We run service for a group of small fish and prawn farms, where pellets are thrown by hand and the air pumps sit on the bank.
We want a solar raft that roams a pond by itself, spreads feed, aerates the water, reads it and doses it.

1. Volume: 25 a year.
2. It must fit a storage bay 4.0 m by 1.4 m. Dry mass 130 kg at most, so that four people can haul it.
3. Carry 15 kg of pellets up to 4 mm, feed at least 1 kg a minute, and throw them at least 2 m.
4. Blow at least 40 litres of air a minute into the water, at least 150 mm down.
5. Read pH, oxygen and temperature at least 250 mm down, and dose a liquid from at least 1.5 litres on board.
6. Move at 0.3 m/s against a 5 m/s breeze, in water 0.5 m deep. Keep off the banks, and survive touching bottom.
7. Run at 12 V, 260 W at most with everything on. Five hours of full sun must cover three five-minute feeding rounds and two hours of air, and it must work through one dull day.
8. One hole in the hull must not sink or capsize it.
9. It lives outdoors in sun, rain and fresh pond water.
10. Damp feed cakes. The feed path must open for hosing at the pond, with nothing unwired.
11. Guard moving parts to ISO 13857. Anyone beside or behind it must be able to stop every motor.
12. Cost: USD 3,000 each, bought parts included, with no more than USD 1,500 of tooling in total.

The maker is a general fabrication firm. It casts, moulds, machines, bends, welds, routes, prints, paints and wires, in house or through local suppliers.

## Design

## What the pond asks for

The worst floating load is 130 kg dry, 15 kg of feed and 2 kg of additive: 147 kg. At 0.3 m/s the water resists with about 3 N. A 5 m/s headwind on some 0.7 m² adds 0.6 × 5.3² × 0.7 × 1.2 = 14 N. I size the drive leg for 70 N at the propeller, which also covers a shove from weed.

## Three pipes or something moulded

| Choice | Taken | Rejected, and why |
|---|---|---|
| Hull | three floats of 250 mm PVC pressure pipe | a moulded hull: its mould alone breaks the tooling limit |
| Number of floats | three | two need about 3 m each, plus a bridge for batteries and drive; a centre float carries both directly |
| Modules | two of 35 W, as a 40° roof | laid flat they gain 30% at overhead noon, but hold rain and dirt |
| Batteries | two lead-acid, 35 Ah | lithium saves mass that the limit doesn't need saved, and costs more |
| Drive | one 150 W steered pod | a second such pod breaks the 260 W limit |
| Metering | screw | a gravity gate bridges with damp pellets and doesn't meter |

The side pipes give 1.77 m each outside their nose collars and the centre one 2.43 m. They displace 0.0491 m² × 5.97 m = 293 litres, so 147 kg leaves them about half immersed. The decks lie just above that level. They will be wet, so the boards across them have scuppers.

Three bulkheads divide each float into four chambers. The largest, in the centre bow, takes 48 litres of pipe; 245 litres remain in the pipes alone.

The batteries stand forward, under the roof, to balance the feeder and drive aft.

## Metering feed that cakes

The hopper and trough hold about 25 litres: 22 above the trough's rim and 3 in it. That is 15 kg of pellets at 0.6 kg/l. The trough's sides slope at 58° into a 46 mm round bottom. The screw is 44.6 mm across with a 35 mm pitch and moves about 22 g a turn, or 1.3 kg a minute at 60 rpm.

If the whole 147 N of feed rubbed at the screw's rim, it would need 147 × 0.5 × 0.022 = 1.6 N m. The gearmotor gives 2.5 N m, 4 at peak. At that peak the cross pin presses on the nylon slot with about 16 MPa. Two 6001 bearings carry the shaft behind a lip seal.

One wing screw frees the outlet elbow. With that and one nut off, the screw draws out aft and the trough is hosed through the barrel.

Pellets drop on an 84 mm disc at 2,500 rpm. Its rim runs at 11 m/s, and a fall of 0.41 m takes 0.29 s, so the throw is about 3.2 m before air drag. The fan leaves to starboard, clear of the stand.

The hopper grid has 17 mm slots, 148 mm above the screw. The spreader's chute has a 20 mm slot that ends 120 mm from the vanes.

## A drive leg that kicks up

The pod hangs from a 16 mm square mast that slides down 135 mm afloat. Being square, it holds its heading at either height.

A friction pivot lets the leg kick up. Disc springs press with 2,100 N on two faces: 2 × 2,100 × 0.32 × 12.8 mm = 17 N m, or 35 N at the skeg, 486 mm below. Thrust ahead bears on a solid stop and doesn't load the friction, but at 47 N it adds 47 × 427 / 486 = 41 N to what the skeg needs to lift the leg. The leg tips up 60° for launching.

The stem is 14 mm stainless. At the lower bush 70 N × 335 mm = 23.4 N m gives 87 MPa, against a yield near 205. That leaves out the sharp shoulder just below, which needs a radius and a fatigue sum.

Steering swings ±45°. The thrust line passes through the stem, so the load comes from weed and knocks: 35 N at the guard's aft edge, 98 mm back, asks 3.4 N m. A 2.5 N m worm motor through 42:20 teeth gives 5 N m at 28° a second, and holds without a brake. Thrust also presses the stem on its bushes, and that friction, some 1 to 2 N m, may use up the margin: it must be measured, and thrust eased while steering if it does. At the 6 N m current limit the teeth carry 286 N, about 130 MPa in the brass pinion.

## Air, probes and dosing

A 50 l/min diaphragm pump feeds a copper lance with two porous hoses across the stern. A collar sets its depth. The three probes share a perforated tube that hangs on a lanyard from the starboard deck and swings away from what it meets. A peristaltic pump doses from a two-litre bottle.

## Making 25 a year with one forming tool

| Pieces | Material | Process | What it asks of the shape |
|---|---|---|---|
| Floats, collars | PVC pipe | sawn, drilled | straight, stock diameters; the collars are 250 mm pipe sockets |
| Noses | PVC sheet | thermoformed | one drafted shape for all three |
| Decks, bulkheads, cradles | PVC sheet, plate | sawn or routed | flat, cut from few sides |
| Crossbars, stand, roof frame | S235 steel | sawn, painted; stand and roof welded | straight tube, plain or bevelled ends |
| Hopper, trough, spreader can | DC01 sheet | laser, bent or rolled | constant thickness |
| Plate, trays, brackets | 5052 aluminium | laser, bent | open folds |
| Boom, cable channel | 6063 aluminium | sawn, drilled | stock channel |
| Mast, stem, steering base | 304 stainless | sawn, turned, laser | bush seat reamed after welding |
| Feed screw, disc, funnel, chute, coupling sleeve, propeller guard | PA12 | powder printed | free curves, no tool |
| Saddles, steering drum | ASA | filament printed | a flat face to print on |
| Bushes, outlet liner | acetal | turned | round |

Motors, pumps, pod, probes, modules, batteries, elbow and control box are bought.

## Power and leads

Everything running takes 21.3 A, about 257 W with the logic. The main fuse is 40 A. Three latching buttons, to port, to starboard and astern, drop the relay that feeds all motors; the logic stays alive. The starboard one stands above the pellets' fan, 0.6 m in from the raft's side.

A day needs 3 Ah for logic, 0.25 h × 17.6 A = 4.4 Ah for feeding and 2 h × 3.3 A = 6.6 Ah for air: 14 Ah. The roof gives 4.1 A × cos 40° × 5 h = 15.7 Ah. Half the batteries' charge, 35 Ah, covers two days.

The leg's leads run aft in the channel on the centre float. The pod's lead is clipped to the blade above the water, so its slack can't reach the propeller. The leg unplugs at two sealed connectors.

## Building and servicing it

Bulkheads and studs go into the pipes first, then noses and stern closures, and each float is leak-tested. The floats are welded to the decks in a jig. Crossbars, boom, roof and the bench-built feeder follow, then lance and leg. Batteries slide out sideways with the modules in place.

## Check against the brief

| Need | Verdict |
|---|---|
| 1. 25 a year | met: one simple forming tool, otherwise stock, sheet and prints |
| 2. Bay and mass | size met: 3.37 m with the leg tipped up, 1.24 m wide; mass estimated at 101 to 117 kg, to be weighed |
| 3. Feed | 15 kg met for pellets of 0.6 kg/l or more. A hopper 408 mm tall would hold only 12 kg of them; 5 more litres over 4.35 dm² take 115 mm, so it is 528 mm tall. Floating pellets can be lighter still, and then 15 kg is missed: a litre of the farms' lightest must be weighed before the first hopper is cut. Each further litre takes 23 mm, and the heel must then be worked out again. Rate and throw to be tested |
| 4. Air | depth met, about 0.2 m at the lightest and adjustable; flow to be tested |
| 5. Water | met: tips about 0.3 m down, bottle about 1.8 litres |
| 6. Travel | depth met: the sonde's foot reaches 0.36 m. Speed to be tested: 17 N needed, some 47 N expected. Bank sensing, by three ultrasonic sensors ahead of the roof, and kick-up to be tested |
| 7. Power | to be tested: 257 W is worked out from ratings, and charging losses may eat the sun's 1.7 Ah margin; larger modules are then needed |
| 8. Holed hull | buoyancy met; about 3° of heel expected, to be tested. The trim with the centre bow flooded is still to be worked out. The tall hopper lifts the centre of gravity by some 13 mm. The metacentre is 0.22 m⁴ / 0.147 m³ = 1.5 m above the centre of buoyancy, or 1.2 m above that of gravity, so the heel grows by only about 1% |
| 9. Weather | to be tested; painted steel needs its coating kept up |
| 10. Hosing | met: a wing screw, a nut and the spreader floor's three screws open it, with every lead left on |
| 11. Guards and stops | hopper and spreader met when closed. Screw coupling met: it would turn in the open between its spacers, so a sleeve encloses it; the sleeve's one 6 mm hole, for the set screw and its key, is 11 mm from the coupling, and 5 mm would do. Propeller missed: it is open astern, with gaps of about 25 mm ahead; its guard needs grilles at both ends, the aft one removable to reach the propeller, with openings and distances to ISO 13857. The thrust they cost, also with weed on them, must be tested, and the steering load checked, as the guard grows longer. Air pump's fan missed: its 8 mm holes are 3 mm from the blades, where 5 mm is asked; they must shrink to 4 mm. Stops met from port, starboard and astern, 0.5 to 0.6 m in |
| 12. Cost | not costed: parts, work and the forming tool must be priced before release; pipe floats, one nose shape, lead-acid batteries and a single pod serve it |

Other weak spots:
- The leg doesn't kick up going astern. The controller therefore lets it only creep astern, at a speed set by a grounding test.
- The diffuser is wider than the skeg and can touch a bank first. That test and the kick-up test, at full speed ahead, must include the lance; if it bends, its mount must yield too.
- Nothing sounds the depth. If the grounding tests do harm, a depth sounder must be added.
- The elbow opens by hand, so the isolator must be off first. That can be forgotten, so a magnet in the elbow holds a sealed switch on the trough closed. It drops the motor relay once the elbow has slid 10 mm; the barrel's end is bared only at 18 mm.
- A spanner has little room at the pivot bolt's head. It must be tried, and the drum moved aft if it doesn't fit.

The model that follows doesn't have the propeller's grilles or the fan's smaller holes yet. They hold up its release, because people could be hurt. So do the weighing of the lightest pellets, because you asked for 15 kg, and the pricing, because you set a limit.

design.py (build123d, millimetres) builds the pieces and their assembly, and ends with product, the parts list, where each made piece names the folder of its shop programs. Its other words: bodies: what moves as one, the first standing still; joins: how the copies of a body hold; joints: a tree, each at 0 in the pose drawn; after: joints that move first; holds_by: the pair that keeps a setting, or hand, or load; stops: copies that meet at the end of a range; couples: gears, screws, belts and cables; cables: drawn only; order: each copy with the way it comes from, and how far; show: about six seconds of the product at work; comes_out: pulls right out; carries: the load of its use; yearly: how many are made in a year; spec: the ratings, loads, sizes and flows of such a product; drives: what moves each axis; tools: tool points with their payload; balances: it walks, flies, swims or balances. Part 1 of 5:

FILE: design.py
"""A solar raft that roams a fish pond, spreads feed, blows air into the water and doses it by its pH."""

import math
from collections import namedtuple

from build123d import *

# x runs aft from midway between the crossbars, y to starboard, z up from the ground.

AFT, FORE, STARBOARD, PORT, UP, DOWN = (1, 0, 0), (-1, 0, 0), (0, 1, 0), (0, -1, 0), (0, 0, 1), (0, 0, -1)
CUT = Mode.SUBTRACT


def sin(angle):
    return math.sin(math.radians(angle))


def cos(angle):
    return math.cos(math.radians(angle))


def tan(angle):
    return math.tan(math.radians(angle))


def polar(radius, angle, centre=(0, 0)):
    return centre[0] + radius * cos(angle), centre[1] + radius * sin(angle)


def circle_of(diameter, count, first=0):
    return [polar(diameter / 2, first + 360 * k / count) for k in range(count)]


def corners(dx, dy):
    return [(x, y) for x in (-dx, dx) for y in (-dy, dy)]


# A drilled hole. kind: drill, ream, tap, sink (countersunk) or bore (flat bottom); depth: of the full size.
Drilled = namedtuple("Drilled", "at along d depth kind blind pitch", defaults=("drill", False, None))
PITCH = {3: 0.5, 4: 0.7, 5: 0.8, 6: 1.0, 8: 1.25, 10: 1.5}  # ISO 261, coarse
CLEAR = {3: 3.4, 4: 4.5, 5: 5.5, 6: 6.6, 8: 9}  # ISO 273, medium
SINK = 2.24  # ISO 10642 head over thread
GAUGE_18, GAUGE_16, GAUGE_14, GAUGE_11, PLATE_3_16, PLATE_1_4, PLATE_3_8 = 1.21, 1.52, 1.9, 3.04, 4.76, 6.35, 9.53
BEND = {GAUGE_18: 1.6, GAUGE_16: 2, GAUGE_14: 2, GAUGE_11: 4}  # inner radius for each thickness
LEAD_IN, TAPPING_PILOT = 0.5, 2.3

# ---------------------------------------------------------------- hull
FLOAT_D, FLOAT_Y = 250, 490
FLOAT_WALL = 3.9  # IS 4985 class 1 pressure pipe, 3.6 to 4.2
FLOAT_R = FLOAT_D / 2
FLOAT_BORE = FLOAT_D - 2 * FLOAT_WALL
SIDE_X, CENTRE_X = (-880, 890), (-1420, 1007)
NOSE_D, NOSE_COLLAR, NOSE_L, NOSE_TIP_D = 258, 100, 280, 58
FLOAT_Z = NOSE_D / 2  # ashore it stands on the nose collars and the rims of the stern closures
NOSE_WALL, NOSE_DRAFT, NOSE_HEEL, NOSE_HOLE_D = 3.5, 3, 8, 20
NOSE_LAP, COLLAR_WALL = 50, 3.8  # the collar is a solvent-weld socket, cemented on the pipe's calibrated outside
DOME_L = NOSE_L - NOSE_COLLAR
NOSE_PLUG_D, NOSE_PLUG_H, NOSE_PLUG_SPIGOT = 52, 14, 8
CLOSURE_T = 5
CLOSURE_SPIGOT, INSIDE_D = 5, 240  # it enters any pipe of the class and only locates; the seam is welded from outside
DRAIN_R, DRAIN_D, GLAND_D, FINE = 102, 16, 16, 1.5  # M16 x 1.5
BULKHEAD_AT = [(0, AFT), (450, AFT), (-450, FORE)]  # each with the end that it enters by: four watertight chambers a float
BULKHEAD_T, BULKHEAD_WEB, BULKHEAD_RIM = 12, 4, 6
BULKHEAD_D = FLOAT_BORE - 0.4  # cut to suit the pipe's measured bore, pushed in on a jig, bedded and filleted in PU
DECK_Z, DECK_X, DECK_W, DECK_Y = FLOAT_Z + 20, -780, 241, FLOAT_Y / 2
DECK_T, BOW_DECK_T, BOW_DECK_EDGE = 8, 5, 124.2  # the main decks bear a step
COVE_R, COVE_SIZE = 20, (14, 11)
BRACE_Z = DECK_Z - BOW_DECK_T
COLLAR_EDGE = math.sqrt((NOSE_D / 2) ** 2 - (BRACE_Z - FLOAT_Z) ** 2)
BRACE_ANGLE, BRACE_T, BRACE_H, BRACE_X, BRACE_LAND = 26, 14, 70, -1428, 2
COAMING_T, COAMING_H, SILL_T, SILL_H = 25, 50, 40, 25
COVE_X = (DECK_X + COAMING_T / 2, SIDE_X[1] - SILL_T)
SCUPPER_W, SCUPPER_H, HULL_TIP = 40, 12, 3
EYE_L, EYE_H, EYE_T, EYE_HOLE, EYE_X = 70, 36, 20, 12, -1465
CRADLE_Z, CRADLE_T = FLOAT_Z + 140, 25
CRADLE_W, CRADLE_X, MID_CRADLE_X, CRADLE_SCREW_Y = 200, (-787, -168), -495, 82
BLOCK_W, BLOCK_X, BLOCK_SCREW_Y = 70, (-100, 715), 22
SADDLE_L, SADDLE_W, SADDLE_T = 36, 64, 3
BACKING_W, BACKING_T, STUD_HOLE = 60, GAUGE_11, 8.2
STUD_L, SHORT_STUD_L, STUD_FOOT = 120, 55, FLOAT_Z + 116

# ---------------------------------------------------------------- crossbars, cable channel, boom
TUBE, LIGHT_TUBE = 25, 20
TUBE_WALL, TUBE_R = 1.6, 2
BAR_X, BAR_L, BAR_Z = 820, 1020, FLOAT_Z + FLOAT_R + SADDLE_T
BOOM_Z = BAR_Z + TUBE
CHANNEL_W, CHANNEL_H, CHANNEL_T = 76, 25, 3
SPINE_X, BOOM_X = (-145, 750), (755, 1135)
BOOM_STUD_X, PACKER_L, CRUSH_D, CRUSH_WALL = 950, 64, 12, 1.5
STUDS = [(x, y) for y in (-FLOAT_Y, 0, FLOAT_Y) for x in (-BAR_X, BAR_X)]
CONNECTOR_Y, CONNECTOR_D, CONNECTOR_L, CLIP_OFF, CLIP_ARM, CLIP_W, CLIP_T = 80, 19, 76, 20, 23, 12, 1.2  # the steering leg's two plugs stand free behind the crossbar
CONNECTOR_X, CONNECTOR_Z = BAR_X + CLIP_OFF, BOOM_Z + CLIP_T + CONNECTOR_D / 2
CLIPS = [(BAR_X, s * (CONNECTOR_Y + CLIP_ARM)) for s in (-1, 1)]
TRANSMITTER_X, SPEED_CONTROL_X, MODULE_Y, MODULE_SIZE, MODULE_EARS = 315, 640, -16, (62, 34, 56), 39

# ---------------------------------------------------------------- equipment plate and roof
PLATE_X, PLATE_W, PLATE_T, PLATE_R = (-805, -150), 280, PLATE_3_16, 8
PLATE_Z = CRADLE_Z + PLATE_T
TRAY_WINDOW, BOX_WINDOW = (220, 130), (120, 90)  # they lighten the plate
POST_X = (-790, -165)
POST_FOOT = (32, 190, PLATE_1_4)
POST_BASE = PLATE_Z + POST_FOOT[2]
PANEL_L, PANEL_W, PANEL_H, PANEL_X, PANEL_Y, PANEL_Z, SLOPE = 1000, 430, 35, -510, 25, 787, 40
PANEL_LIP, PANEL_WALL, PANEL_FLANGE, LAMINATE_T = 10, 1.5, 32, 4
PANEL_BED, BED_SQUEEZE = 1.5, 0.22  # silicone round the glass
GLASS_TOP = PANEL_WALL + PANEL_BED
GLASS_BACK = GLASS_TOP + LAMINATE_T
CELL_D, CELL_PITCH, CELL_COUNT, CELL_T = 99, (104, 101), (9, 4), 0.5
RIBBON_W, RIBBON_PITCH, RIBBON_T = 2, 36, 0.2
PANEL_SCREW_X = [s * (POST_X[1] - POST_X[0]) / 2 for s in (-1, 1)]  # from the module's middle
PANEL_SCREW_V, PANEL_SCREW_HOLE = (22, PANEL_W - 22), 8  # from its upper edge; the wide holes take up the weldment's error
RIDGE_X, RIDGE_LEG, RIDGE_T = (-840, -130), 42, GAUGE_14
RIDGE_GAP = (PANEL_Y - PANEL_H * sin(SLOPE)) / cos(SLOPE)
RIDGE_Z = PANEL_Z - PANEL_H * cos(SLOPE) + RIDGE_GAP * sin(SLOPE)
POST_TOP = RIDGE_Z - RIDGE_T / cos(SLOPE) - LIGHT_TUBE / 2 * tan(SLOPE)
RAFTER_L = 405  # the rafters run on to the lower frame, so that nothing bears on the glass
RAFTER_START = LIGHT_TUBE / 2 * cos(SLOPE) + (RIDGE_Z - POST_TOP + LIGHT_TUBE / 2 / cos(SLOPE)) * sin(SLOPE)
PANEL_PAD_AT, PANEL_PAD_OFF = RIDGE_GAP + PANEL_SCREW_V[1] - RAFTER_START, POST_X[0] - PANEL_X - PANEL_SCREW_X[0]
PANEL_PAD_W, PANEL_PAD_R = 30, 3
BATTERY, POST_COLLAR_H, BATTERY_POST_H, BATTERY_POST_Y = (129, 197, 203), 9, 15, 75  # JIS D 5301 B20, 227 over the posts
BATTERY_X = (-682, -552)
TRAY_L, TRAY_W, TRAY_H, TRAY_T = 266, 204, 64, GAUGE_14
GATE_L, GATE_FOOT, GATE_SCREW_X, GATE_SCREW_Y = 256, 24, 100, -116  # with the tray's port wall off, the batteries slide out under the eave
TRAY_X = sum(BATTERY_X) / 2
BATTERY_Z = PLATE_Z + TRAY_T
BATTERY_TOP, BATTERY_FACE = BATTERY_Z + BATTERY[2], BATTERY_X[0] - BATTERY[0] / 2
TERMINAL_Z = BATTERY_TOP + POST_COLLAR_H
TERMINAL_D, TERMINAL_H, BATTERY_POST_X = 22, 18, -38
STRAP_W, STRAP_T, STRAP_TAB, STRAP_LEG_X, STRAP_SCREW, STRAP_FOAM, FOAM_SQUEEZE = 25, GAUGE_11, 24, -482, 16, (250, 20, 15), 5
STRAP_Z = BATTERY_TOP + STRAP_FOAM[2] - FOAM_SQUEEZE
INLET_SIZE, INLET_Z, INLET_SCREWS = (28, 90, 55), 525, (15, 40)
ARM_X, ARM_TOP, ARM_SCREW_X = (-1025, POST_X[0] - LIGHT_TUBE / 2), 695, (-1010, -985)  # it holds the sonars ahead of the roof
SONAR_X, SONAR_DROP, SONAR_H, SONAR_FLAT, SONAR_WING, SONAR_SWEEP, SONAR_D, SONAR_T = -1085, 34, 44, 48, 38, 30, 18, GAUGE_14
SONAR_Z = ARM_TOP - SONAR_DROP
SHELF_L, SHELF_W, RECEIVER_AT = 112, 50, 32  # from the bracket's face
CHARGER_AT, CHARGER_SIZE, FUSE_AT, FUSE_SIZE = (-44, 385), (20, 52, 60), (30, 380), (18, 28, 50)
BOX_AT, BOX_SIZE, BOX_WALL, BOX_LID_H = (-283, -45), (190, 140, 85), 3, 15
BOX_EARS, BOX_POSTS, BOARD_SEAT = corners(70, 77), corners(86, 61), 10
BOARD_SIZE, BOARD_SCREWS = (156, 120, 1.6), corners(73, 55) + [(0, 0)]
SOCKETS = {"battery": (-62, 33), "stop": (-48, -8), "dosing": (-68, 10), "sonars": (-68, -44), "thruster": (52, 10), "probes": (68, 10),
           "air": (52, -17), "spreader": (68, -17), "steering": (52, -44), "feed": (66, -41), "stern stop": (35, -21)}  # on the board
FORE_GLANDS = [(y, 62) for y in (-44, -17, 10, 37)]  # across and up, in the box
AFT_GLANDS = [(y, z) for z in (35, 62) for y in (-44, -17, 10)]
STOP_X, ISOLATOR_X, SWITCH_Z, SWITCH_D = -48, 2, 56, 22
AIR_PUMP_AT, AIR_PUMP_FEET, MOUNT_H, AIR_AXIS_Z, AIR_INLET, AIR_OUTLET = (-292, 88), corners(55, 38), 15, 36, (10, 0, 100), (74, 0, 100)
DOSER_AT, DOSER_EARS, DOSER_BRACKET = (-440, -112, PLATE_Z + 50), 27, (68, 26, 74)
BOTTLE_AT, BOTTLE, HOLDER_H, HOLDER_T = (-432, 82), (86, 104, 235), 50, GAUGE_14  # two litres
PROBE_AT, GUARD_D, GUARD_WALL, GUARD_Z, PROBE_D, PROBE_L = (130, 170), 40, 2, (55, 165), 12, 120
PROBE_DROP = 290  # afloat it hangs clear under the deck on its lanyard, reads 0.33 m deep, and swings away from whatever it meets
WELL_D, WELL_SPIGOT, WELL_TOP, WELL_PLAY, WELL_SCREW_Z = 60, 50, 225, 0.6, 178  # the sonde's sleeve in the deck
WELL_LID_T, WELL_LID_SPIGOT, LEAD_HOLE = 6, 8, 4  # the lid carries the sonde; to calibrate, both lift out on their leads
LANYARD_D, LANYARD_HOLE, LANYARD_KNOT = 2, 2.5, polar(16, 210)  # the lanyard is knotted under the lid and under the cap
PROBE_R, PROBE_ANGLES = 9, (30, 150, 270)
PROBES = [polar(PROBE_R, a) for a in PROBE_ANGLES]
CAP_D, CAP_H, CAP_SPIGOT, CAP_SET_L = 44, 26, 12, 6

# ---------------------------------------------------------------- stand, hopper, feed screw, spreader
FEED_Y, FEED_Z, RAIL_Y, RAIL_X, RAIL_Z = -112, 642, 88, (340, 755), 495
LEG_X = (RAIL_X[0] + TUBE / 2, RAIL_X[1] - TUBE / 2)
FOOT_Y = FEED_Y - RAIL_Y + DECK_Y  # each foot bolt, to starboard of its deck's middle
PAD_W, PAD_T = TUBE + 2, PLATE_3_8
STAY_ANGLE = 45
STAY_TOP = (FEED_Y + RAIL_Y + TUBE / 2, RAIL_Z - LIGHT_TUBE / 2 / cos(STAY_ANGLE))
STAY_L = (STAY_TOP[1] - DECK_Z - PAD_T) / sin(STAY_ANGLE)
UPRIGHT_W, UPRIGHT_T, UPRIGHT_TOP = 20, 5, 650
PILLAR_X, PROP_W, PROP_T = 455, 30, PLATE_1_4
COPE_D, COPE_DEPTH = 49, 3  # the pillar's top is coped to the trough and welded all round
PROP_HORN, PROP_TIP = 25, 6
HOPPER_X, HOPPER_Z, HOPPER_L, HOPPER_W, HOPPER_T = 434, 752, 212, 210, GAUGE_18
HOPPER_H = 528  # 15 kg of pellets at 0.6 kg/l
HOPPER_LAP, HOPPER_PLAY = 12, 0.8  # the hopper stands over the trough's rim on all four sides, so that rain drips off below the rim
FLANGE_L, FLANGE_T, FLANGE_SCREWS = 20, GAUGE_14, corners(HOPPER_L / 2 + 11, 70)
GASKET_T, GASKET_SQUEEZE = 2, 0.3
TROUGH_L, TROUGH_W = (size - 2 * (HOPPER_T + HOPPER_PLAY) for size in (HOPPER_L, HOPPER_W))
TROUGH_FLANGE_Z = GASKET_SQUEEZE - GASKET_T - FLANGE_T  # from the hopper's foot
LID_T, LID_DROP, LID_PLAY, LID_ANGLE, HINGE_L, HINGE_T, HINGE_D, HINGE_LEAF, HINGE_OFF = GAUGE_16, 16, 3, 110, 150, 1.5, 6, 30, 6.5
LID_LIP, LID_LIP_R = 22, 6
GRID_Z, GRID_T, GRID_SLOT, GRID_BAR, GRID_COUNT = 60, GAUGE_11, (62, 17), 5, (3, 9)  # ISO 13857: slots under 20 wide, over 120 from the screw
CATCH_SCREW_X, CATCH_SCREW_Z, CATCH_T = 24, -24, 2  # from the rim's middle
LID_TAIL = (HINGE_OFF - HINGE_T + HINGE_D / 2 * sin(LID_ANGLE)) / -cos(LID_ANGLE)
HINGE_AT = (HOPPER_X, FEED_Y + HOPPER_W / 2 + HINGE_OFF, HOPPER_Z + HOPPER_H - HINGE_D / 2)
BARREL_D, BARREL_WALL, BARREL_L = 50, 2, 60
BARREL_BORE = BARREL_D - 2 * BARREL_WALL
TROUGH_T, TROUGH_SLOPE, END_T, END_R, END_SHOULDER = GAUGE_16, 58, GAUGE_14, 35, 18
TROUGH_HALF = TROUGH_W / 2 - TROUGH_T * sin(TROUGH_SLOPE)
TROUGH_X = (HOPPER_X - TROUGH_L / 2, HOPPER_X + TROUGH_L / 2)
TROUGH_BOTTOM = FEED_Z - BARREL_BORE / 2 - TROUGH_T
SCREW_D, SCREW_CORE, SCREW_PITCH, SCREW_TURNS, FLIGHT_T = 44.6, 20, 35, 8, 3  # 22 g of pellets a turn; none fits under the flight
SHAFT_D, COLLAR_D, COLLAR_L, SHAFT_FORE, SHAFT_AFT, PIN_D, SCREW_PIN_AT = 12, 16, 11, 36, 40, 4, 8
TIE_ROD_L, TIE_ROD_IN, TIE_ROD_BORE = 260, 11, 6.5  # with the elbow and the rod's nut off, the screw draws out aft
BEARING_D, BEARING_W, SEAL_W, HOUSING_LIP, SHAFT_HOLE = 28, 8, 7, 3, 22  # 6001, seal 16 x 28 x 7
RING_D, RING_T, HOUSING_D, HOUSING_SPIGOT, HOUSING_FLANGE, TIES = 66, PLATE_1_4, 42, 36, 6, circle_of(54, 3, 30)
HOUSING_L = SEAL_W + 2 * BEARING_W + HOUSING_LIP
COLLAR_X = TROUGH_X[0] - SEAL_W
COUPLING_D, COUPLING_L, COUPLING_NOSE, COUPLING_PIN, COUPLING_SET = 20, 36, 4, 12, 29
STANDOFF_L, MOTOR_MOUNT_L, MOTOR_MOUNT_WALL = 50, 34, 5
MOUNT_X = TROUGH_X[0] - RING_T - HOUSING_FLANGE - STANDOFF_L
COUPLING_SLEEVE, KEY_HOLE = (45, STANDOFF_L - 0.5), 6  # it encloses the coupling, inside the spacers; the hole passes the set screw and its key
GEARMOTOR_D, GEARMOTOR_L, GEARMOTOR_PILOT, GEARMOTOR_SHAFT, GEARMOTOR_SCREWS = 36, 84, 22, (8, 22), circle_of(28, 4, 45)
LINER_L, LINER_MOUTH, LINER_BORE, LINER_TAPER = 16, BARREL_BORE + 0.4, SCREW_D + 0.8, 10  # it follows the barrel without a step
SPREAD_X, ELBOW_R, ELBOW_D, SOCKET_D, SOCKET_L, DROP_L = 660, 36, 60, 68, 34, 22
ELBOW_BEAD, ELBOW_BEAD_Z, PIPE_SCREW_Z, PIPE_SCREW_L = (72, 3), (-39, -49), -54, 10  # from the screw's axis
ELBOW_SEAL, SEAL_SQUEEZE, ELBOW_THUMB_AT = (48, 72, 6), 2, 9  # the elbow only stands on a sponge ring: with one wing screw slack it slides off aft
ELBOW_MAGNET, MAGNET_SINK, ELBOW_SWITCH, ELBOW_SWITCH_NUT, ELBOW_SWITCH_AT = (8, 4), 0.5, (8, 25), (8, 13, 4), 20  # M8 x 1, so far from the elbow's mouth
ELBOW_SWITCH_OFF, STRIP_OFF, STRIP_H = 36.5, 38, 30  # from the screw's axis: 3 between switch and magnet
SWITCH_STRIP_X = BARREL_L + LINER_L - SOCKET_L + ELBOW_SWITCH_AT
CAN_TOP, CAN_D, CAN_H, CAN_T, CAN_LID_D, CAN_LID_T, CAN_TAB = 578, 108, 54, GAUGE_11, 132, GAUGE_11, 24
CAN_TAB_SCREW = 14
CAN_SEAT_D, CAN_SEAT_H, FLOOR_PLAY = 104, 10.5, 0.3  # the seat is bored once the seam is welded, and left bare
WINDOW, WINDOW_H, FLOOR_T, FLOOR_SCREWS = (62, 176), 20, 10, (45, 200, 300)  # the window looks to starboard
FLOOR_COLLAR, SPIN_SEAL = (18, 2), (15, 6)  # seal 5 x 15 x 6, above any water on the floor
FUNNEL_Z, FUNNEL_WALL, FUNNEL_PLAY, FUNNEL_ANGLE = 33, 3, 1.5, 245  # fed there, the disc throws three quarters straight through the window; the rest glances off the wall just before it
CAN_OFF, INLET_D = 15, 48  # the can stands a little to starboard of the elbow, so that the whole bore drops on one side of the disc
CAN_AT = polar(-CAN_OFF, FUNNEL_ANGLE)
FUNNEL_WAY = [(22, 40, FUNNEL_Z), (CAN_OFF, 50, CAN_H)]  # off the axis, bore and height: ten pellets wide, and eight times what the screw delivers passes
HOOD_R, HOOD_WALL, HOOD_SIDES, HOOD_RIB = 162, 2.5, (55, 135), (100, 90)  # ISO 13857: a slot of 20, 120 from the vanes
HOOD_BAND_TOP, HOOD_SCREW_Z, HOOD_SCREWS = 48, 42, (80, 158)
STOP_PLATE_Z, BUTTON_Y, BUTTON_Z = (500, UPRIGHT_TOP), -50, (618, 540)
SIDE_TAB, SIDE_STOP_AT = (50, 140, PLATE_3_16), (400, 590)  # the starboard stop button, above the pellets' fan
SCREW_WAY = 52  # the feed screw passes this notch in the plate
CAN_Z = CAN_TOP - CAN_LID_T - CAN_H
SPIN_MOTOR, SPIN_PILOT, SPIN_SHAFT, SPIN_SCREWS = (42, 66), (17.5, 4.5), (5, 25), circle_of(29, 2)  # 775 can
SPINNER_D, SPINNER_T, SPINNER_HUB_D, SPINNER_GAP, VANE_H, VANES, SPINNER_SET = 84, 3, 22, 5, 9, 4, 7  # pellets of 4 pass under, over and round it
INSERT = (5, 6)  # heat-set, M4

# ---------------------------------------------------------------- air lance
LANCE_X, LANCE_D, LANCE_WALL, LANCE_TOP, LANCE_TURN = 1057, 18, 1.5, 775, -12  # EN 1057 copper tube
SLEEVE_D, SLEEVE_TOP, SLEEVE_BORE, THUMB_Z = 32, 398, 18.5, 378
DEPTH_COLLAR_Z, DEPTH_COLLAR_H, DEPTH_COLLAR_BORE = 528, 16, 18.5  # set here the diffuser works 0.23 m deep, set at the lance's top 0.46 m
SHOE_X, SHOE_W, SHOE_T, SHOE_SCREWS = (1010, 1133), 60, PLATE_3_16, [(x, y) for x in (1022, 1086) for y in (-20, 20)]
SHOE_Z = BOOM_Z + CHANNEL_T + SHOE_T
TEE_Z, TEE_D, TEE_ARM, TEE_SEAT, STUB_L = 15, 21, 24, 10, 50
DIFFUSER_D, DIFFUSER_END, ROD_D, ROD_L, BAND_AT = 26, 445, 8, 910, (44, 240, 434)
BUNG_L, BUNG_HEAD = 20, 4
TAIL_D, TAIL_L, TAIL_BORE, TAIL_SPIGOT, HOSE_D = 10, 20, 7, 12, 13
BARB_L, HOSE_END_L = 6, 14

# ---------------------------------------------------------------- steering leg, which comes off with one bolt and two plugs
MAST_X, MAST_TOP = 1114, 422
MAST, MAST_HOLE, MAST_DROP, MAST_COLLAR_D = 16, 24, 135, 44  # afloat the leg hangs on its collar, the propeller 1.9 diameters deep and the skeg below the diffuser
PLUNGER_Z, PLUNGER_BOSS, PLUNGER_D, PLUNGER_PIN, PLUNGER_STROKE = 385, (18, 18), 12, 6, 8  # M12 x 1.5
HEAD_Z = BOOM_Z + 150  # the top of the steering base; with the leg let down the drum stands at the boom's level, clear of the water
# The leg kicks up like an outboard's. Its pivot slips at 17 N m, which is 35 N at the skeg: that holds the pod's 28 N astern, and its 47 N ahead drive the leg down again.
# For launching and hauling out it is tipped right up, and stays so, 280 clear of the ground.
TILT_R, TILT_RANGE, PIVOT_D, PIVOT_HOLE, PIVOT_BOLT_L, PIVOT_THREAD_L = 18, 60, 10, 10.3, 45, 26
PIVOT_X, PIVOT_Z = BOOM_X[1] + 3 + TILT_R, HEAD_Z + 55
HORN_T, HORN_FOOT, HORN_EAR, CHEEK_T = PLATE_3_8, 24, 28, PLATE_3_16
HORN_WAIST, HORN_LAND = 12, 4  # its shank is set back below the land that the base bears on
TILT_PIN_R, TILT_PIN_ANGLE, TILT_PIN_L, TILT_PIN_LUG = 24, 40, 22, 9
FRICTION_WASHER, PIVOT_WASHER = (10.5, 2 * TILT_R, 1.5), (10.5, 20, 2)
DISC_SPRING, DISC_SPRING_H = (10.2, 20, 1.1), 1.3  # DIN 2093 A 20, drawn down from its free 1.55; two nested pairs, face to face: 2100 N
SPRING_STACK = 2 * (DISC_SPRING_H + DISC_SPRING[2])
CHEEK_Y = HORN_T / 2 + FRICTION_WASHER[2]
STEM_X, DRUM_AT, DRUM_D, DRUM_H, DRUM_WALL, DRUM_ROOF = PIVOT_X + 66, (15, -10), 104, 53, 3, 4  # the drum's centre, from the stem
BASE_T, BASE_ARM_W = PLATE_1_4, 38
DRUM_Z = HEAD_Z + GASKET_T - GASKET_SQUEEZE
DRUM_SCREWS, DRUM_BOSS_D = [polar(45, a, DRUM_AT) for a in (0, 120, 240)], 11
DRUM_GLAND = (3, -36)
NECK_D, NECK_L, NECK_SPIGOT, BUSH_D, BUSH_L, BUSH_FLANGE = 26, 42, 22, 18, 22.5, (22, 2)  # the bushes' seat is reamed once the neck is welded in
O_RING = (13.5, 2.5)  # its groove is the gap between the two bushes
STEM_D, STOCK_D, STEM_TOP, STOCK_L, END_PLAY = 14, 18, HEAD_Z + 35, 190, 0.2
STOCK_Z = HEAD_Z - BASE_T - NECK_L - BUSH_FLANGE[1] - END_PLAY
MODULE, WHEEL_TEETH, PINION_TEETH, BACKLASH, MESH_ANGLE = 1, 42, 20, 0.1, 25
GEAR_Z, WHEEL_W, WHEEL_HUB_D, PINION_W, PINION_HUB = HEAD_Z + 27, 7, 22, 8, (16, 8)
WHEEL_Z = HEAD_Z + BUSH_FLANGE[1]
PINION_AT = polar(MODULE * (WHEEL_TEETH + PINION_TEETH) / 2, MESH_ANGLE)
WORM_BOX, WORM_SHAFT_D = (32, 46, 25), 6
WORM_SCREWS = [(x, y) for x in (-9, 9) for y in (9, -24)]  # from its shaft
STEER_RANGE, STOP_ANGLE, STOP_R, STOP_D, STOP_L, FINGER_Z, FINGER_D, FINGER_L = 45, 50, 19, 8, 20, HEAD_Z + 10, 6, 40
LIMIT_R, LIMIT_ANGLE, LIMIT_GAP = 25, 48, 0.8  # each senses the finger 3 degrees early and needs no touch
STOP_PINS = [polar(STOP_R, 180 + s * (STOP_ANGLE + math.degrees(math.asin((STOP_D + FINGER_D) / 2 / STOP_R)))) for s in (-1, 1)]
LIMITS = [polar(LIMIT_R, 180 + s * LIMIT_ANGLE) for s in (-1, 1)]
MAGNET, SENSOR_H, SENSOR_EARS, SENSOR_BOSS = (6, 3), 8, 15, 6
BLADE_X, BLADE_TOP, BLADE_T, BLADE_FOOT, BLADE_R = (-25, 57), HEAD_Z - 56, GAUGE_11, 26, 8
POD_Z, POD_D, POD_X, POD_PAD_Z, POD_SCREWS = 60, 54, (-47, 61), 92, [(-13, -17), (44, -17)]
POD_LEAD_D, LEAD_CLIP_X, LEAD_CLIP_Z, LEAD_CLIP_ARM, LEAD_CLIP_W = 7, -18, BLADE_TOP - 56, 13, 9  # the pod's lead runs taut up the blade to a clip above the water, so that its slack can't reach the propeller
DUCT_D, DUCT_L, DUCT_WALL, GRILLE_T, GRILLE_BARS, DUCT_SCREWS = 112, 37, 3, 7, 12, circle_of(42, 3, 90)
SKEG_T, SKEG_Z, SKEG_FOOT, SKEG_NOSE = 6, 1, 10, 25  # it meets the ground aft of the pivot, and so swings the leg up
PROPELLER_D, PROPELLER_PITCH, PROPELLER_HUB, PROPELLER_AT, POD_SHAFT_D = 100, 80, (22, 22), 12, 8


# ---------------------------------------------------------------- drilled holes, in each piece's own frame
def through_tube(size, x, top, bottom):
    """A hole in the top wall of a square tube, and one of another size under it."""
    return [Drilled((x, 0, size / 2), DOWN, top, TUBE_WALL), Drilled((x, 0, -size / 2), UP, bottom, TUBE_WALL)]


HEAD_HOLE = 9.5  # an M5 head passes it, and bears inside the other wall
SIDE_FLOAT_HOLES = [Drilled((x, 0, FLOAT_R), DOWN, CLEAR[8], FLOAT_WALL + 1) for x in (-BAR_X, BAR_X)]
CENTRE_FLOAT_HOLES = SIDE_FLOAT_HOLES + [SIDE_FLOAT_HOLES[0]._replace(at=(BOOM_STUD_X, 0, FLOAT_R))]
NOSE_HOLES = [Drilled((0, 0, DOME_L), DOWN, NOSE_HOLE_D, NOSE_WALL + 1)]
CLOSURE_HOLES = [Drilled((DRAIN_R, 0, CLOSURE_T + CLOSURE_SPIGOT), DOWN, DRAIN_D, CLOSURE_T + CLOSURE_SPIGOT, "tap", pitch=FINE)]
DOSE_AT, DOSE_HOLE = (-432, -165), 5.5
FOOT_HOLES = [Drilled((x, FOOT_Y, DECK_T / 2), DOWN, CLEAR[8], DECK_T) for x in LEG_X]
PORT_DECK_HOLES = FOOT_HOLES + [Drilled((DOSE_AT[0], DOSE_AT[1] + DECK_Y, DECK_T / 2), DOWN, DOSE_HOLE, DECK_T)]
STARBOARD_DECK_HOLES = FOOT_HOLES + [Drilled((PROBE_AT[0], PROBE_AT[1] - DECK_Y, DECK_T / 2), DOWN, WELL_SPIGOT, DECK_T, "bore")]
CRADLE_HOLES = [Drilled((s * CRADLE_SCREW_Y, CRADLE_Z - FLOAT_Z, CRADLE_T / 2), PORT, 8, 24, "tap", True) for s in (-1, 1)]
BLOCK_HOLES = [Drilled((s * BLOCK_SCREW_Y, CRADLE_Z - FLOAT_Z, CRADLE_T / 2), PORT, 6, 18, "tap") for s in (-1, 1)]
BACKING_HOLES = [Drilled((0, 0, FLOAT_BORE / 2), DOWN, STUD_HOLE, BACKING_T + 0.5)]
CROSSBAR_HOLES = [hole for y in (-FLOAT_Y, 0, FLOAT_Y) for hole in through_tube(TUBE, y, CRUSH_D + 0.2, CLEAR[8])]
PACKER_HOLES = CROSSBAR_HOLES[2:4]
CLIP_HOLES = [hole for _, y in CLIPS for hole in through_tube(TUBE, y, CLEAR[5], CLEAR[5])]
SPINE_HOLES = [Drilled((x, s * BLOCK_SCREW_Y, 0), UP, CLEAR[6], CHANNEL_T) for x in BLOCK_X for s in (-1, 1)] + [
    Drilled((x + s * MODULE_EARS, MODULE_Y, 0), UP, 3, CHANNEL_T, "tap") for x in (TRANSMITTER_X, SPEED_CONTROL_X) for s in (-1, 1)]
BOOM_HOLES = [Drilled((x, y, 0), UP, d, CHANNEL_T) for x, y, d in [(BAR_X, 0, CLEAR[8]), (BOOM_STUD_X, 0, CLEAR[8]), (LANCE_X, 0, LANCE_D + 1), (MAST_X, 0, MAST_HOLE), *((x, y, CLEAR[6]) for x, y in SHOE_SCREWS)]]
GATE_SCREWS = [(s * GATE_SCREW_X, GATE_SCREW_Y) for s in (-1, 1)]
PLATE_HOLES = [Drilled((cx + u, cy + v, PLATE_T), DOWN, 4, PLATE_T, "tap")
               for (cx, cy), spots in ((BOX_AT, BOX_EARS), (AIR_PUMP_AT, AIR_PUMP_FEET), ((TRAY_X, 0), GATE_SCREWS), ((STRAP_LEG_X, 0), [(STRAP_SCREW, 0)])) for u, v in spots]
POST_SCREW_Z = (STRAP_Z + STRAP_SCREW, *(INLET_Z + z for z in INLET_SCREWS))
FRONT_POST_HOLES = [hole for z in POST_SCREW_Z for hole in through_tube(LIGHT_TUBE, z - POST_BASE, HEAD_HOLE, CLEAR[5])]
ARM_HOLES = [hole for x in ARM_SCREW_X for hole in through_tube(LIGHT_TUBE, x, CLEAR[5], HEAD_HOLE)]
WELL_HOLES = [Drilled((0, WELL_D / 2, WELL_SCREW_Z - DECK_Z), PORT, 6, (WELL_D - CAP_D) / 2, "tap")]
GUARD_HOLES = [Drilled((x, *polar(GUARD_D / 2, a)), (0, *polar(-1, a)), 10, GUARD_D) for x, a in ((14, 0), (28, 90), (42, 0), (56, 90))]
CAP_HOLES = [Drilled((x, y, CAP_H), DOWN, PROBE_D + 0.3, CAP_H + CAP_SPIGOT) for x, y in PROBES] + [
    Drilled((*polar(CAP_D / 2, a), CAP_H / 2), (*polar(-1, a), 0), 4, CAP_D / 2 - PROBE_R - PROBE_D / 2 + 0.5, "tap") for a in PROBE_ANGLES] + [
    Drilled((0, 0, z), way, LANYARD_HOLE, (CAP_H + CAP_SPIGOT) / 2 + 1) for z, way in ((CAP_H, DOWN), (-CAP_SPIGOT, UP))]
WELL_LID_HOLES = [Drilled((x, y, WELL_LID_T), DOWN, d, WELL_LID_T + WELL_LID_SPIGOT) for d, spots in ((LEAD_HOLE, PROBES), (LANYARD_HOLE, [(0, 0), LANYARD_KNOT])) for x, y in spots]
PAD_HOLES = [Drilled((0, 0, PAD_T), DOWN, 8, PAD_T, "tap")]
UPRIGHT_HOLES = [Drilled((CAN_TOP + CAN_TAB_SCREW - RAIL_Z + TUBE, 0, UPRIGHT_T / 2), DOWN, CLEAR[5], UPRIGHT_T)]
PILLAR_HOLES = [Drilled((TROUGH_BOTTOM - RAIL_Z + COPE_D / 2, 0, TUBE / 2), DOWN, COPE_D, TUBE, "bore")]
RING_HOLES = [Drilled((x, y, RING_T), DOWN, 4, RING_T, "tap") for x, y in TIES]
HOUSING_HOLES = [Drilled((x, y, RING_T), UP, CLEAR[4], HOUSING_FLANGE) for x, y in TIES]
MOTOR_MOUNT_HOLES = [Drilled((x, y, 0), UP, CLEAR[4], MOTOR_MOUNT_L) for x, y in TIES] + [Drilled((x, y, MOTOR_MOUNT_L), DOWN, 8, 22, "bore", True) for x, y in TIES] + [
    Drilled((x, y, 0), UP, CLEAR[3], MOTOR_MOUNT_WALL) for x, y in GEARMOTOR_SCREWS]
SHAFT_HOLES = [Drilled((0, SHAFT_D / 2, z), PORT, PIN_D, SHAFT_D) for z in (2 * BEARING_W + COUPLING_PIN, -COLLAR_L - SCREW_PIN_AT)] + [
    Drilled((0, 0, -COLLAR_L - SHAFT_AFT), UP, 5, TIE_ROD_IN + 2, "tap", True)]
COUPLING_HOLES = [Drilled((0, COUPLING_D / 2, COUPLING_PIN), PORT, PIN_D, COUPLING_D), Drilled((0, COUPLING_D / 2, COUPLING_SET), PORT, 5, 7.5, "tap")]
COUPLING_SLEEVE_HOLES = [Drilled((0, COUPLING_SLEEVE[0] / 2, SEAL_W + 2 * BEARING_W + COUPLING_SET - RING_T - HOUSING_FLANGE), PORT, KEY_HOLE, (COUPLING_SLEEVE[0] - HOUSING_D) / 2 + 0.5)]
SWITCH_STRIP_HOLES = [Drilled((SWITCH_STRIP_X, 0, PLATE_3_16), DOWN, ELBOW_SWITCH[0], PLATE_3_16, "tap", pitch=1)]
CAN_HOLES = [Drilled((*polar(CAN_D / 2, a), z), (*polar(-1, a), 0), CLEAR[d], CAN_T + 0.5) for angles, z, d in ((FLOOR_SCREWS, FLOOR_T / 2, 4), (HOOD_SCREWS, HOOD_SCREW_Z, 3)) for a in angles]
FLOOR_D = CAN_SEAT_D - FLOOR_PLAY
FLOOR_HOLES = [Drilled((*polar(FLOOR_D / 2, a), FLOOR_T / 2), (*polar(-1, a), 0), 4, 11, "tap", True) for a in FLOOR_SCREWS] + [Drilled((x, y, FLOOR_T), DOWN, 4, FLOOR_T, "sink") for x, y in SPIN_SCREWS]
SPINNER_HOLES = [Drilled((0, SPINNER_HUB_D / 2, SPINNER_SET), PORT, d, depth) for d, depth in ((INSERT[0], INSERT[1] + 0.5), (4.2, 9.5))]
SLEEVE_HOLES = [Drilled((-SLEEVE_D / 2, 0, THUMB_Z - SHOE_Z), AFT, 6, 8, "tap")]
DEPTH_COLLAR_HOLES = [Drilled((-SLEEVE_D / 2, 0, DEPTH_COLLAR_H / 2), AFT, 5, 8, "tap")]
MAST_SLEEVE_HOLES = [Drilled((PLUNGER_Z - SHOE_Z, -LIGHT_TUBE / 2, 0), STARBOARD, PLUNGER_PIN + 0.5, TUBE_WALL)]
PLUNGER_BOSS_HOLES = [Drilled((0, 0, PLUNGER_BOSS[1]), DOWN, PLUNGER_D, PLUNGER_BOSS[1], "tap", pitch=FINE)]
MAST_END = MAST_TOP + MAST_DROP - BOOM_Z
MAST_HOLES = [Drilled((PLUNGER_Z - BOOM_Z, -MAST / 2, 0), STARBOARD, PLUNGER_PIN + 1, MAST), Drilled((MAST_END, 0, 0), FORE, 8, 17, "tap", True)]
BASE_HOLES = [Drilled((x, y, BASE_T), DOWN, STOP_D + 0.1, BASE_T) for x, y in STOP_PINS] + [Drilled((x, y, BASE_T), DOWN, 5, BASE_T, "tap", pitch=0.5) for x, y in LIMITS] + [
    Drilled((*DRUM_GLAND, BASE_T), DOWN, GLAND_D, BASE_T, "tap", pitch=FINE)] + [Drilled((x, y, BASE_T), DOWN, CLEAR[3], BASE_T) for x, y in DRUM_SCREWS + [(PINION_AT[0] + u, PINION_AT[1] + v) for u, v in WORM_SCREWS]]
NECK_HOLES = [Drilled((0, 0, BASE_T), DOWN, BUSH_D, NECK_L + BASE_T, "ream")]
STEM_HOLES = [Drilled((-STEM_D / 2, 0, FINGER_Z - STOCK_Z), AFT, FINGER_D, STEM_D)]
WHEEL_HOLES = [Drilled((-WHEEL_HUB_D / 2, 0, FINGER_Z - WHEEL_Z), AFT, FINGER_D, WHEEL_HUB_D)]
PINION_HOLES = [Drilled((PINION_HUB[0] / 2, 0, PINION_W + PINION_HUB[1] / 2), FORE, 4, 6, "tap")]


# ---------------------------------------------------------------- features and sketches
def at(origin, z=UP, x=None):
    """A place whose z points the given way."""
    return Plane(origin, x_dir=x or (AFT if abs(z[0]) < 1e-9 else STARBOARD if abs(z[1]) < 1e-9 else UP), z_dir=z).location


def boss(d, length, origin=(0, 0, 0), way=UP, mode=Mode.ADD):
    with Locations(at(origin, way)):
        Cylinder(d / 2, length, align=(Align.CENTER, Align.CENTER, Align.MIN), mode=mode)


def block(size, origin=(0, 0, 0), radius=0, mode=Mode.ADD):
    """A box that stands on origin, with its upright edges rounded."""
    with BuildSketch(Plane(origin, x_dir=AFT, z_dir=UP)) as plan:
        RectangleRounded(size[0], size[1], radius) if radius else Rectangle(size[0], size[1])
    extrude(plan.sketch, size[2], mode=mode)


def hexagon(flats, length, z=0):
    with BuildSketch(Plane.XY.offset(z)) as plan:
        RegularPolygon(flats / 2, 6, major_radius=False)
    extrude(plan.sketch, length)


def drill(holes):
    for h in holes:
        start, way = Vector(h.at), Vector(h.along)
        boss(CLEAR[h.d] if h.kind == "sink" else h.d, h.depth, h.at, h.along, CUT)
        if h.kind == "sink":
            with Locations(at(h.at, h.along)):
                Cone(SINK * h.d / 2, 0, SINK * h.d / 2, align=(Align.CENTER, Align.CENTER, Align.MIN), mode=CUT)
        if h.kind == "tap" and h.blind:
            boss(tap_drill(h), 3 * PITCH[h.d], start + way * h.depth, h.along, CUT)


def tap_drill(hole):
    return round(hole.d - (hole.pitch or PITCH[hole.d]) + 0.01, 1)


def polygon(plane, *points):
    with BuildSketch(plane) as outline:
        with BuildLine():
            Polyline(*points, close=True)
        make_face()
    return outline.sketch


def turned(*points):
    """Half the section of a round piece, from (diameter, z); a third number is a chamfer at that corner."""
    spots, out = [Vector(p[0] / 2, p[1]) for p in points], []
    for k, p in enumerate(points):
        near = (spots[k - 1], spots[(k + 1) % len(spots)])
        out += [spots[k] + (n - spots[k]).normalized() * p[2] for n in near] if len(p) > 2 else [spots[k]]
    return polygon(Plane.XZ, *out)


def ring(bore, outside, z0, z1, edge=LEAD_IN):
    return turned(*((d, z, edge) if edge else (d, z) for d, z in ((bore, z0), (outside, z0), (outside, z1), (bore, z1))))


def bent(plane, t, *points, radius=None):
    """The section of a strip that lies to the left of the points and is bent at each corner."""
    radius, face = radius or BEND[t], [Vector(p) for p in points]
    ways = [(b - a).normalized() for a, b in zip(face, face[1:])]
    turns = list(zip([ways[0]] + ways, ways + [ways[-1]]))
    back = [p + Vector(-a.Y - b.Y, a.X + b.X) * (t / (1 + a.dot(b))) for p, (a, b) in zip(face, turns)]
    with BuildSketch(plane) as strip:
        with BuildLine():
            Polyline(*face, *back[::-1], close=True)
        make_face()
        for p, q, (a, b) in list(zip(face, back, turns))[1:-1]:
            inner, outer = (q, p) if a.cross(b).Z > 0 else (p, q)
            fillet(strip.vertices().sort_by_distance(inner)[0], radius)
            fillet(strip.vertices().sort_by_distance(outer)[0], radius + t)
    return strip.sketch


def square_tube(size, x0, x1):
    with BuildSketch(Plane.YZ.offset(x0)) as section:
        RectangleRounded(size, size, TUBE_R)
        RectangleRounded(size - 2 * TUBE_WALL, size - 2 * TUBE_WALL, TUBE_R - TUBE_WALL, mode=CUT)
    extrude(section.sketch, x1 - x0)


def round_tube(d, wall, x0, x1):
    with BuildSketch(Plane.YZ.offset(x0)) as section:
        Circle(d / 2)
        Circle(d / 2 - wall, mode=CUT)
    extrude(section.sketch, x1 - x0)


def flat_bar(width, thickness, x0, x1):
    block((x1 - x0, width, thickness), ((x0 + x1) / 2, 0, -thickness / 2))


def channel(x0, x1):
    block((x1 - x0, CHANNEL_W, CHANNEL_H), ((x0 + x1) / 2, 0, 0))
    block((x1 - x0, CHANNEL_W - 2 * CHANNEL_T, CHANNEL_H), ((x0 + x1) / 2, 0, CHANNEL_T), mode=CUT)


def teeth(count, z):
    """An involute spur gear of 20 degrees, with a tooth on +x."""
    pitch, base = MODULE * count / 2, MODULE * count / 2 * cos(20)
    tip, root = pitch + MODULE, pitch - 1.25 * MODULE
    involute = lambda r: math.degrees(math.sqrt((r / base) ** 2 - 1) - math.acos(base / r))
    half = lambda r: math.degrees((math.pi * MODULE / 2 - BACKLASH) / 2 / pitch) + involute(pitch) - involute(max(r, base))
    radii = (max(root, base), pitch, tip)
    with BuildSketch(Plane.XY.offset(z)) as gear:
        with BuildLine():
            for k in range(count):
                a = 360 * k / count
                for s in (-1, 1):
                    ThreePointArc(*(polar(r, a + s * half(r)) for r in radii))
                    if root < base:
                        Line(polar(root, a + s * half(root)), polar(base, a + s * half(base)))
                ThreePointArc(polar(tip, a - half(tip)), polar(tip, a), polar(tip, a + half(tip)))
                ThreePointArc(polar(root, a + half(root)), polar(root, a + 180 / count), polar(root, a + 360 / count - half(root)))
        make_face()
    return gear.sketch


# ---------------------------------------------------------------- hull
def make_side_float():
    with BuildPart() as pipe:
        round_tube(FLOAT_D, FLOAT_WALL, SIDE_X[0] - NOSE_LAP, SIDE_X[1])
        drill(SIDE_FLOAT_HOLES)
    return pipe.part


def make_centre_float():
    with BuildPart() as pipe:
        round_tube(FLOAT_D, FLOAT_WALL, CENTRE_X[0] - NOSE_LAP, CENTRE_X[1])
        drill(CENTRE_FLOAT_HOLES)
    return pipe.part


def make_bulkhead():
    """With one chamber flooded the loaded raft heels 3 degrees; with two side by side, 7. It rights itself from 24."""
    with BuildPart() as bulkhead:
        boss(BULKHEAD_D, BULKHEAD_T)
        chamfer(bulkhead.edges().sort_by(Axis.Z)[-1], LEAD_IN)
        boss(BULKHEAD_D - 2 * BULKHEAD_RIM, BULKHEAD_T, (0, 0, BULKHEAD_WEB), UP, CUT)
    return bulkhead.part


def make_nose_collar():
    with BuildPart() as collar:
        round_tube(NOSE_D, COLLAR_WALL, -NOSE_COLLAR, 0)
    return collar.part

def nose_outline(inset=0, foot=0):
    """Half the dome's section, or half that of the room inside it."""
    skirt = NOSE_D / 2 + NOSE_COLLAR * tan(NOSE_DRAFT)
    with BuildSketch(Plane.XZ) as section:
        with BuildLine():
            for s in (-1, 1):
                Line((s * skirt, -NOSE_COLLAR), (s * NOSE_D / 2, 0))
                TangentArc((s * NOSE_D / 2, 0), (s * NOSE_TIP_D / 2, DOME_L), tangent=(-s * sin(NOSE_DRAFT), cos(NOSE_DRAFT)))
            Line((-NOSE_TIP_D / 2, DOME_L), (NOSE_TIP_D / 2, DOME_L))
            Line((-skirt, -NOSE_COLLAR), (skirt, -NOSE_COLLAR))
        make_face()
        fillet(section.vertices().group_by(Axis.Y)[-1], NOSE_HEEL)
        if inset:
            offset(amount=-inset)
        with Locations((0, foot)):
            Rectangle(NOSE_D, NOSE_L, align=Align.MIN, mode=Mode.INTERSECT)
    return section.sketch


def make_nose():
    with BuildPart() as nose:
        revolve(nose_outline(), Axis.Z)
        revolve(nose_outline(NOSE_WALL), Axis.Z, mode=CUT)
        drill(NOSE_HOLES)
    return nose.part


def make_nose_plug():
    with BuildPart() as plug:
        spigot = NOSE_HOLE_D - 0.2
        revolve(turned((0, -NOSE_PLUG_SPIGOT), (spigot, -NOSE_PLUG_SPIGOT, 1), (spigot, 0), (NOSE_PLUG_D, 0), (NOSE_PLUG_D, NOSE_PLUG_H, 3), (0, NOSE_PLUG_H)), Axis.Z)
    return plug.part


def make_stern_closure():
    with BuildPart() as closure:
        boss(NOSE_D, CLOSURE_T)
        boss(INSIDE_D, CLOSURE_T + CLOSURE_SPIGOT)
        chamfer(closure.edges().sort_by(Axis.Z)[-1], LEAD_IN)
        drill(CLOSURE_HOLES)
    return closure.part


def make_deck(holes):
    with BuildPart() as deck:
        flat_bar(DECK_W, DECK_T, DECK_X, SIDE_X[1])
        drill(holes)
    return deck.part


def make_port_deck():
    return make_deck(PORT_DECK_HOLES)


def make_starboard_deck():
    return make_deck(STARBOARD_DECK_HOLES)


def cove_section():
    """The blend from a deck into a float, whose axis is the origin."""
    deck = DECK_Z - FLOAT_Z
    top = deck + COVE_SIZE[1]
    with BuildSketch() as section:
        with Locations((math.sqrt(FLOAT_R**2 - top**2), deck)):
            Rectangle(*COVE_SIZE, align=Align.MIN)
        Circle(FLOAT_R, mode=CUT)
        with Locations((math.sqrt((FLOAT_R + COVE_R) ** 2 - (deck + COVE_R) ** 2), deck + COVE_R)):
            Circle(COVE_R, mode=CUT)
    return section.sketch


def make_deck_cove():
    with BuildPart() as cove:
        extrude(Plane.YZ * cove_section(), (COVE_X[1] - COVE_X[0]) / 2, both=True)
    return cove.part


def make_bow_deck():
    """The triangle between the centre float, a side nose and its brace."""
    on_brace = lambda y: (BRACE_X + (y - COLLAR_EDGE) / tan(BRACE_ANGLE), y)
    outer, collar, tip = FLOAT_Y - BOW_DECK_EDGE, FLOAT_Y - COLLAR_EDGE - 0.1, on_brace(COLLAR_EDGE + 6)
    with BuildPart() as deck:
        extrude(polygon(Plane.XY, (DECK_X, BOW_DECK_EDGE), (DECK_X, outer), (SIDE_X[0] + 20, outer), (SIDE_X[0], collar), on_brace(collar), tip, (tip[0], BOW_DECK_EDGE)), BOW_DECK_T, dir=UP)
    return deck.part


BRACE_SPAN = (FLOAT_Y - 2 * COLLAR_EDGE) / sin(BRACE_ANGLE)


def brace_copes(hand):
    """The axes of the two nose collars, in the frame of a brace that lies flat: x along it, y up the boat, z through it."""
    way = (cos(BRACE_ANGLE), 0, hand * sin(BRACE_ANGLE))
    drop = BRACE_Z - FLOAT_Z
    return [Axis((-y * sin(BRACE_ANGLE), -drop, hand * y * cos(BRACE_ANGLE)), way) for y in (COLLAR_EDGE, COLLAR_EDGE - FLOAT_Y)]


def brace_outline():
    """The brace's outline: each tip keeps a land where the cope would run out."""
    reach = lambda h: (COLLAR_EDGE - math.sqrt((NOSE_D / 2) ** 2 - (BRACE_Z - FLOAT_Z + h) ** 2)) / sin(BRACE_ANGLE)
    fore, aft = (BRACE_T - BRACE_LAND) / tan(BRACE_ANGLE), BRACE_SPAN - BRACE_LAND / tan(BRACE_ANGLE)
    heights = (0, BRACE_H / 2, BRACE_H)
    with BuildSketch() as outline:
        with BuildLine():
            ends = [ThreePointArc(*((-fore - reach(h), h) for h in heights)), ThreePointArc(*((aft + reach(h), h) for h in heights))]
            Line(ends[0] @ 0, ends[1] @ 0)
            Line(ends[0] @ 1, ends[1] @ 1)
        make_face()
    return outline.sketch


def make_brace(hand):
    with BuildPart() as brace:
        extrude(brace_outline(), BRACE_T, dir=(0, 0, -hand))
        for cope in brace_copes(hand):
            boss(NOSE_D, 2 * FLOAT_Y + BRACE_SPAN, cope.position - cope.direction * FLOAT_Y / 2, tuple(cope.direction), CUT)
    return brace.part


def make_starboard_brace():
    return make_brace(1)


def make_port_brace():
    return make_brace(-1)


def deck_dam(height):
    """A board that stands across a deck from float to float, with a scupper."""
    top = DECK_Z - FLOAT_Z + height
    with BuildSketch() as board:
        Rectangle(FLOAT_Y - 2 * math.sqrt(FLOAT_R**2 - (top - HULL_TIP) ** 2), height, align=(Align.CENTER, Align.MIN))
        with Locations((-DECK_Y, FLOAT_Z - DECK_Z), (DECK_Y, FLOAT_Z - DECK_Z)):
            Circle(FLOAT_R, mode=CUT)
        SlotOverall(SCUPPER_W, 2 * SCUPPER_H, mode=CUT)
    return board.sketch


def make_coaming():
    with BuildPart() as coaming:
        extrude(deck_dam(COAMING_H), COAMING_T)
    return coaming.part


def make_sill():
    with BuildPart() as sill:
        extrude(deck_dam(SILL_H), SILL_T)
    return sill.part


def seat_on_float(width, top):
    """A flat top, so high over the float's axis, on the float's round."""
    with BuildSketch() as seat:
        with Locations((0, top)):
            Rectangle(width, top - math.sqrt(FLOAT_R**2 - (width / 2 - HULL_TIP) ** 2), align=(Align.CENTER, Align.MAX))
        Circle(FLOAT_R, mode=CUT)
    return seat.sketch


def make_cradle():
    with BuildPart() as cradle:
        extrude(seat_on_float(CRADLE_W, CRADLE_Z - FLOAT_Z), CRADLE_T)
        drill(CRADLE_HOLES)
    return cradle.part


def make_channel_block():
    with BuildPart() as seat:
        extrude(seat_on_float(BLOCK_W, CRADLE_Z - FLOAT_Z), CRADLE_T)
        drill(BLOCK_HOLES)
    return seat.part


def make_saddle():
    with BuildPart() as saddle:
        extrude(seat_on_float(SADDLE_W, FLOAT_R + SADDLE_T), SADDLE_L / 2, both=True)
        boss(CLEAR[8], FLOAT_D, way=STARBOARD, mode=CUT)
    return saddle.part


def make_tow_eye():
    with BuildPart() as eye:
        with BuildSketch() as side:
            Trapezoid(EYE_L, EYE_H, 55, align=(Align.CENTER, Align.MIN))
            fillet(side.vertices().group_by(Axis.Y)[-1], EYE_HOLE)
            with Locations((0, EYE_H / 2)):
                Circle(EYE_HOLE / 2, mode=CUT)
        extrude(amount=EYE_T)
    return eye.part


def make_backing_plate():
    middle = FLOAT_BORE / 2 - BACKING_T / 2
    sweep_angle = math.degrees(BACKING_W / middle)
    with BuildPart() as plate:
        with BuildSketch(Plane.XZ.rotated((sweep_angle / 2, 0, 0))):
            with Locations((0, middle)):
                Rectangle(BACKING_W, BACKING_T)
        revolve(axis=Axis((0, 0, 0), FORE), revolution_arc=sweep_angle)
        drill(BACKING_HOLES)
    return plate.part


def make_probe_sleeve():
    c, bore, spigot, top = LEAD_IN, CAP_D + WELL_PLAY, WELL_SPIGOT - 0.2, WELL_TOP - DECK_Z
    with BuildPart() as sleeve:
        revolve(turned((bore, -DECK_T, 1.5), (spigot, -DECK_T, c), (spigot, 0), (WELL_D, 0), (WELL_D, top, 1), (bore, top, 1)), Axis.Z)
        drill(WELL_HOLES)
    return sleeve.part


def make_sleeve_lid():
    with BuildPart() as lid:
        revolve(turned((0, -WELL_LID_SPIGOT), (CAP_D, -WELL_LID_SPIGOT, 1), (CAP_D, 0), (WELL_D, 0), (WELL_D, WELL_LID_T, 1), (0, WELL_LID_T)), Axis.Z)
        drill(WELL_LID_HOLES)
    return lid.part


def make_probe_guard():
    with BuildPart() as guard:
        round_tube(GUARD_D, GUARD_WALL, 0, GUARD_Z[1] - GUARD_Z[0])
        drill(GUARD_HOLES)
    return guard.part


def make_probe_cap():
    with BuildPart() as cap:
        spigot = GUARD_D - 2 * GUARD_WALL - 0.2
        revolve(turned((0, -CAP_SPIGOT), (spigot, -CAP_SPIGOT, 1), (spigot, 0), (CAP_D, 0), (CAP_D, CAP_H, 2), (0, CAP_H)), Axis.Z)
        drill(CAP_HOLES)
    return cap.part


# ---------------------------------------------------------------- crossbars, cable channel, boom
def make_crossbar():
    with BuildPart() as bar:
        square_tube(TUBE, -BAR_L / 2, BAR_L / 2)
        drill(CROSSBAR_HOLES + CLIP_HOLES)
    return bar.part


def make_boom_packer():
    with BuildPart() as packer:
        square_tube(TUBE, -PACKER_L / 2, PACKER_L / 2)
        drill(PACKER_HOLES)
    return packer.part


def make_crush_sleeve():
    with BuildPart() as sleeve:
        round_tube(CRUSH_D, CRUSH_WALL, 0, TUBE - TUBE_WALL)
    return sleeve.part


def make_cable_channel():
    with BuildPart() as spine:
        channel(*SPINE_X)
        drill(SPINE_HOLES)
    return spine.part


def make_boom():
    with BuildPart() as boom:
        channel(*BOOM_X)
        drill(BOOM_HOLES)
    return boom.part


# ---------------------------------------------------------------- equipment plate and roof frame
def make_equipment_plate():
    with BuildPart() as plate:
        block((PLATE_X[1] - PLATE_X[0], PLATE_W, PLATE_T), (sum(PLATE_X) / 2, 0, 0), PLATE_R)
        with Locations([(x, s * CRADLE_SCREW_Y, PLATE_T) for x in CRADLE_X for s in (-1, 1)]):
            Hole(CLEAR[8] / 2)
        for size, middle in ((TRAY_WINDOW, (TRAY_X, 0)), (BOX_WINDOW, BOX_AT)):
            block((*size, PLATE_T), (*middle, 0), 2 * PLATE_R, CUT)
        block((TRAY_L + PLATE_R, PLATE_W - TRAY_W - 2 * GATE_FOOT, PLATE_T), (TRAY_X, -PLATE_W / 2, 0), PLATE_R, CUT)
        drill(PLATE_HOLES)
    return plate.part


def make_battery_tray():
    """It is open to port."""
    t, corner, x, y = TRAY_T, TRAY_T + BEND[TRAY_T] + 0.5, TRAY_L / 2, TRAY_W / 2
    with BuildPart() as tray:
        extrude(bent(Plane.XZ, t, (-x, TRAY_H), (-x, 0), (x, 0), (x, TRAY_H)), y - corner, both=True)
        extrude(bent(Plane.YZ, t, (0, 0), (y, 0), (y, TRAY_H)), x - corner, both=True)
    return tray.part


def make_tray_gate():
    t, y = TRAY_T, TRAY_W / 2
    with BuildPart() as gate:
        extrude(bent(Plane.YZ, t, (-y - GATE_FOOT, 0), (t - y, 0), (t - y, TRAY_H)), GATE_L / 2, both=True)
        with Locations([(u, v, t) for u, v in GATE_SCREWS]):
            Hole(CLEAR[4] / 2)
    return gate.part
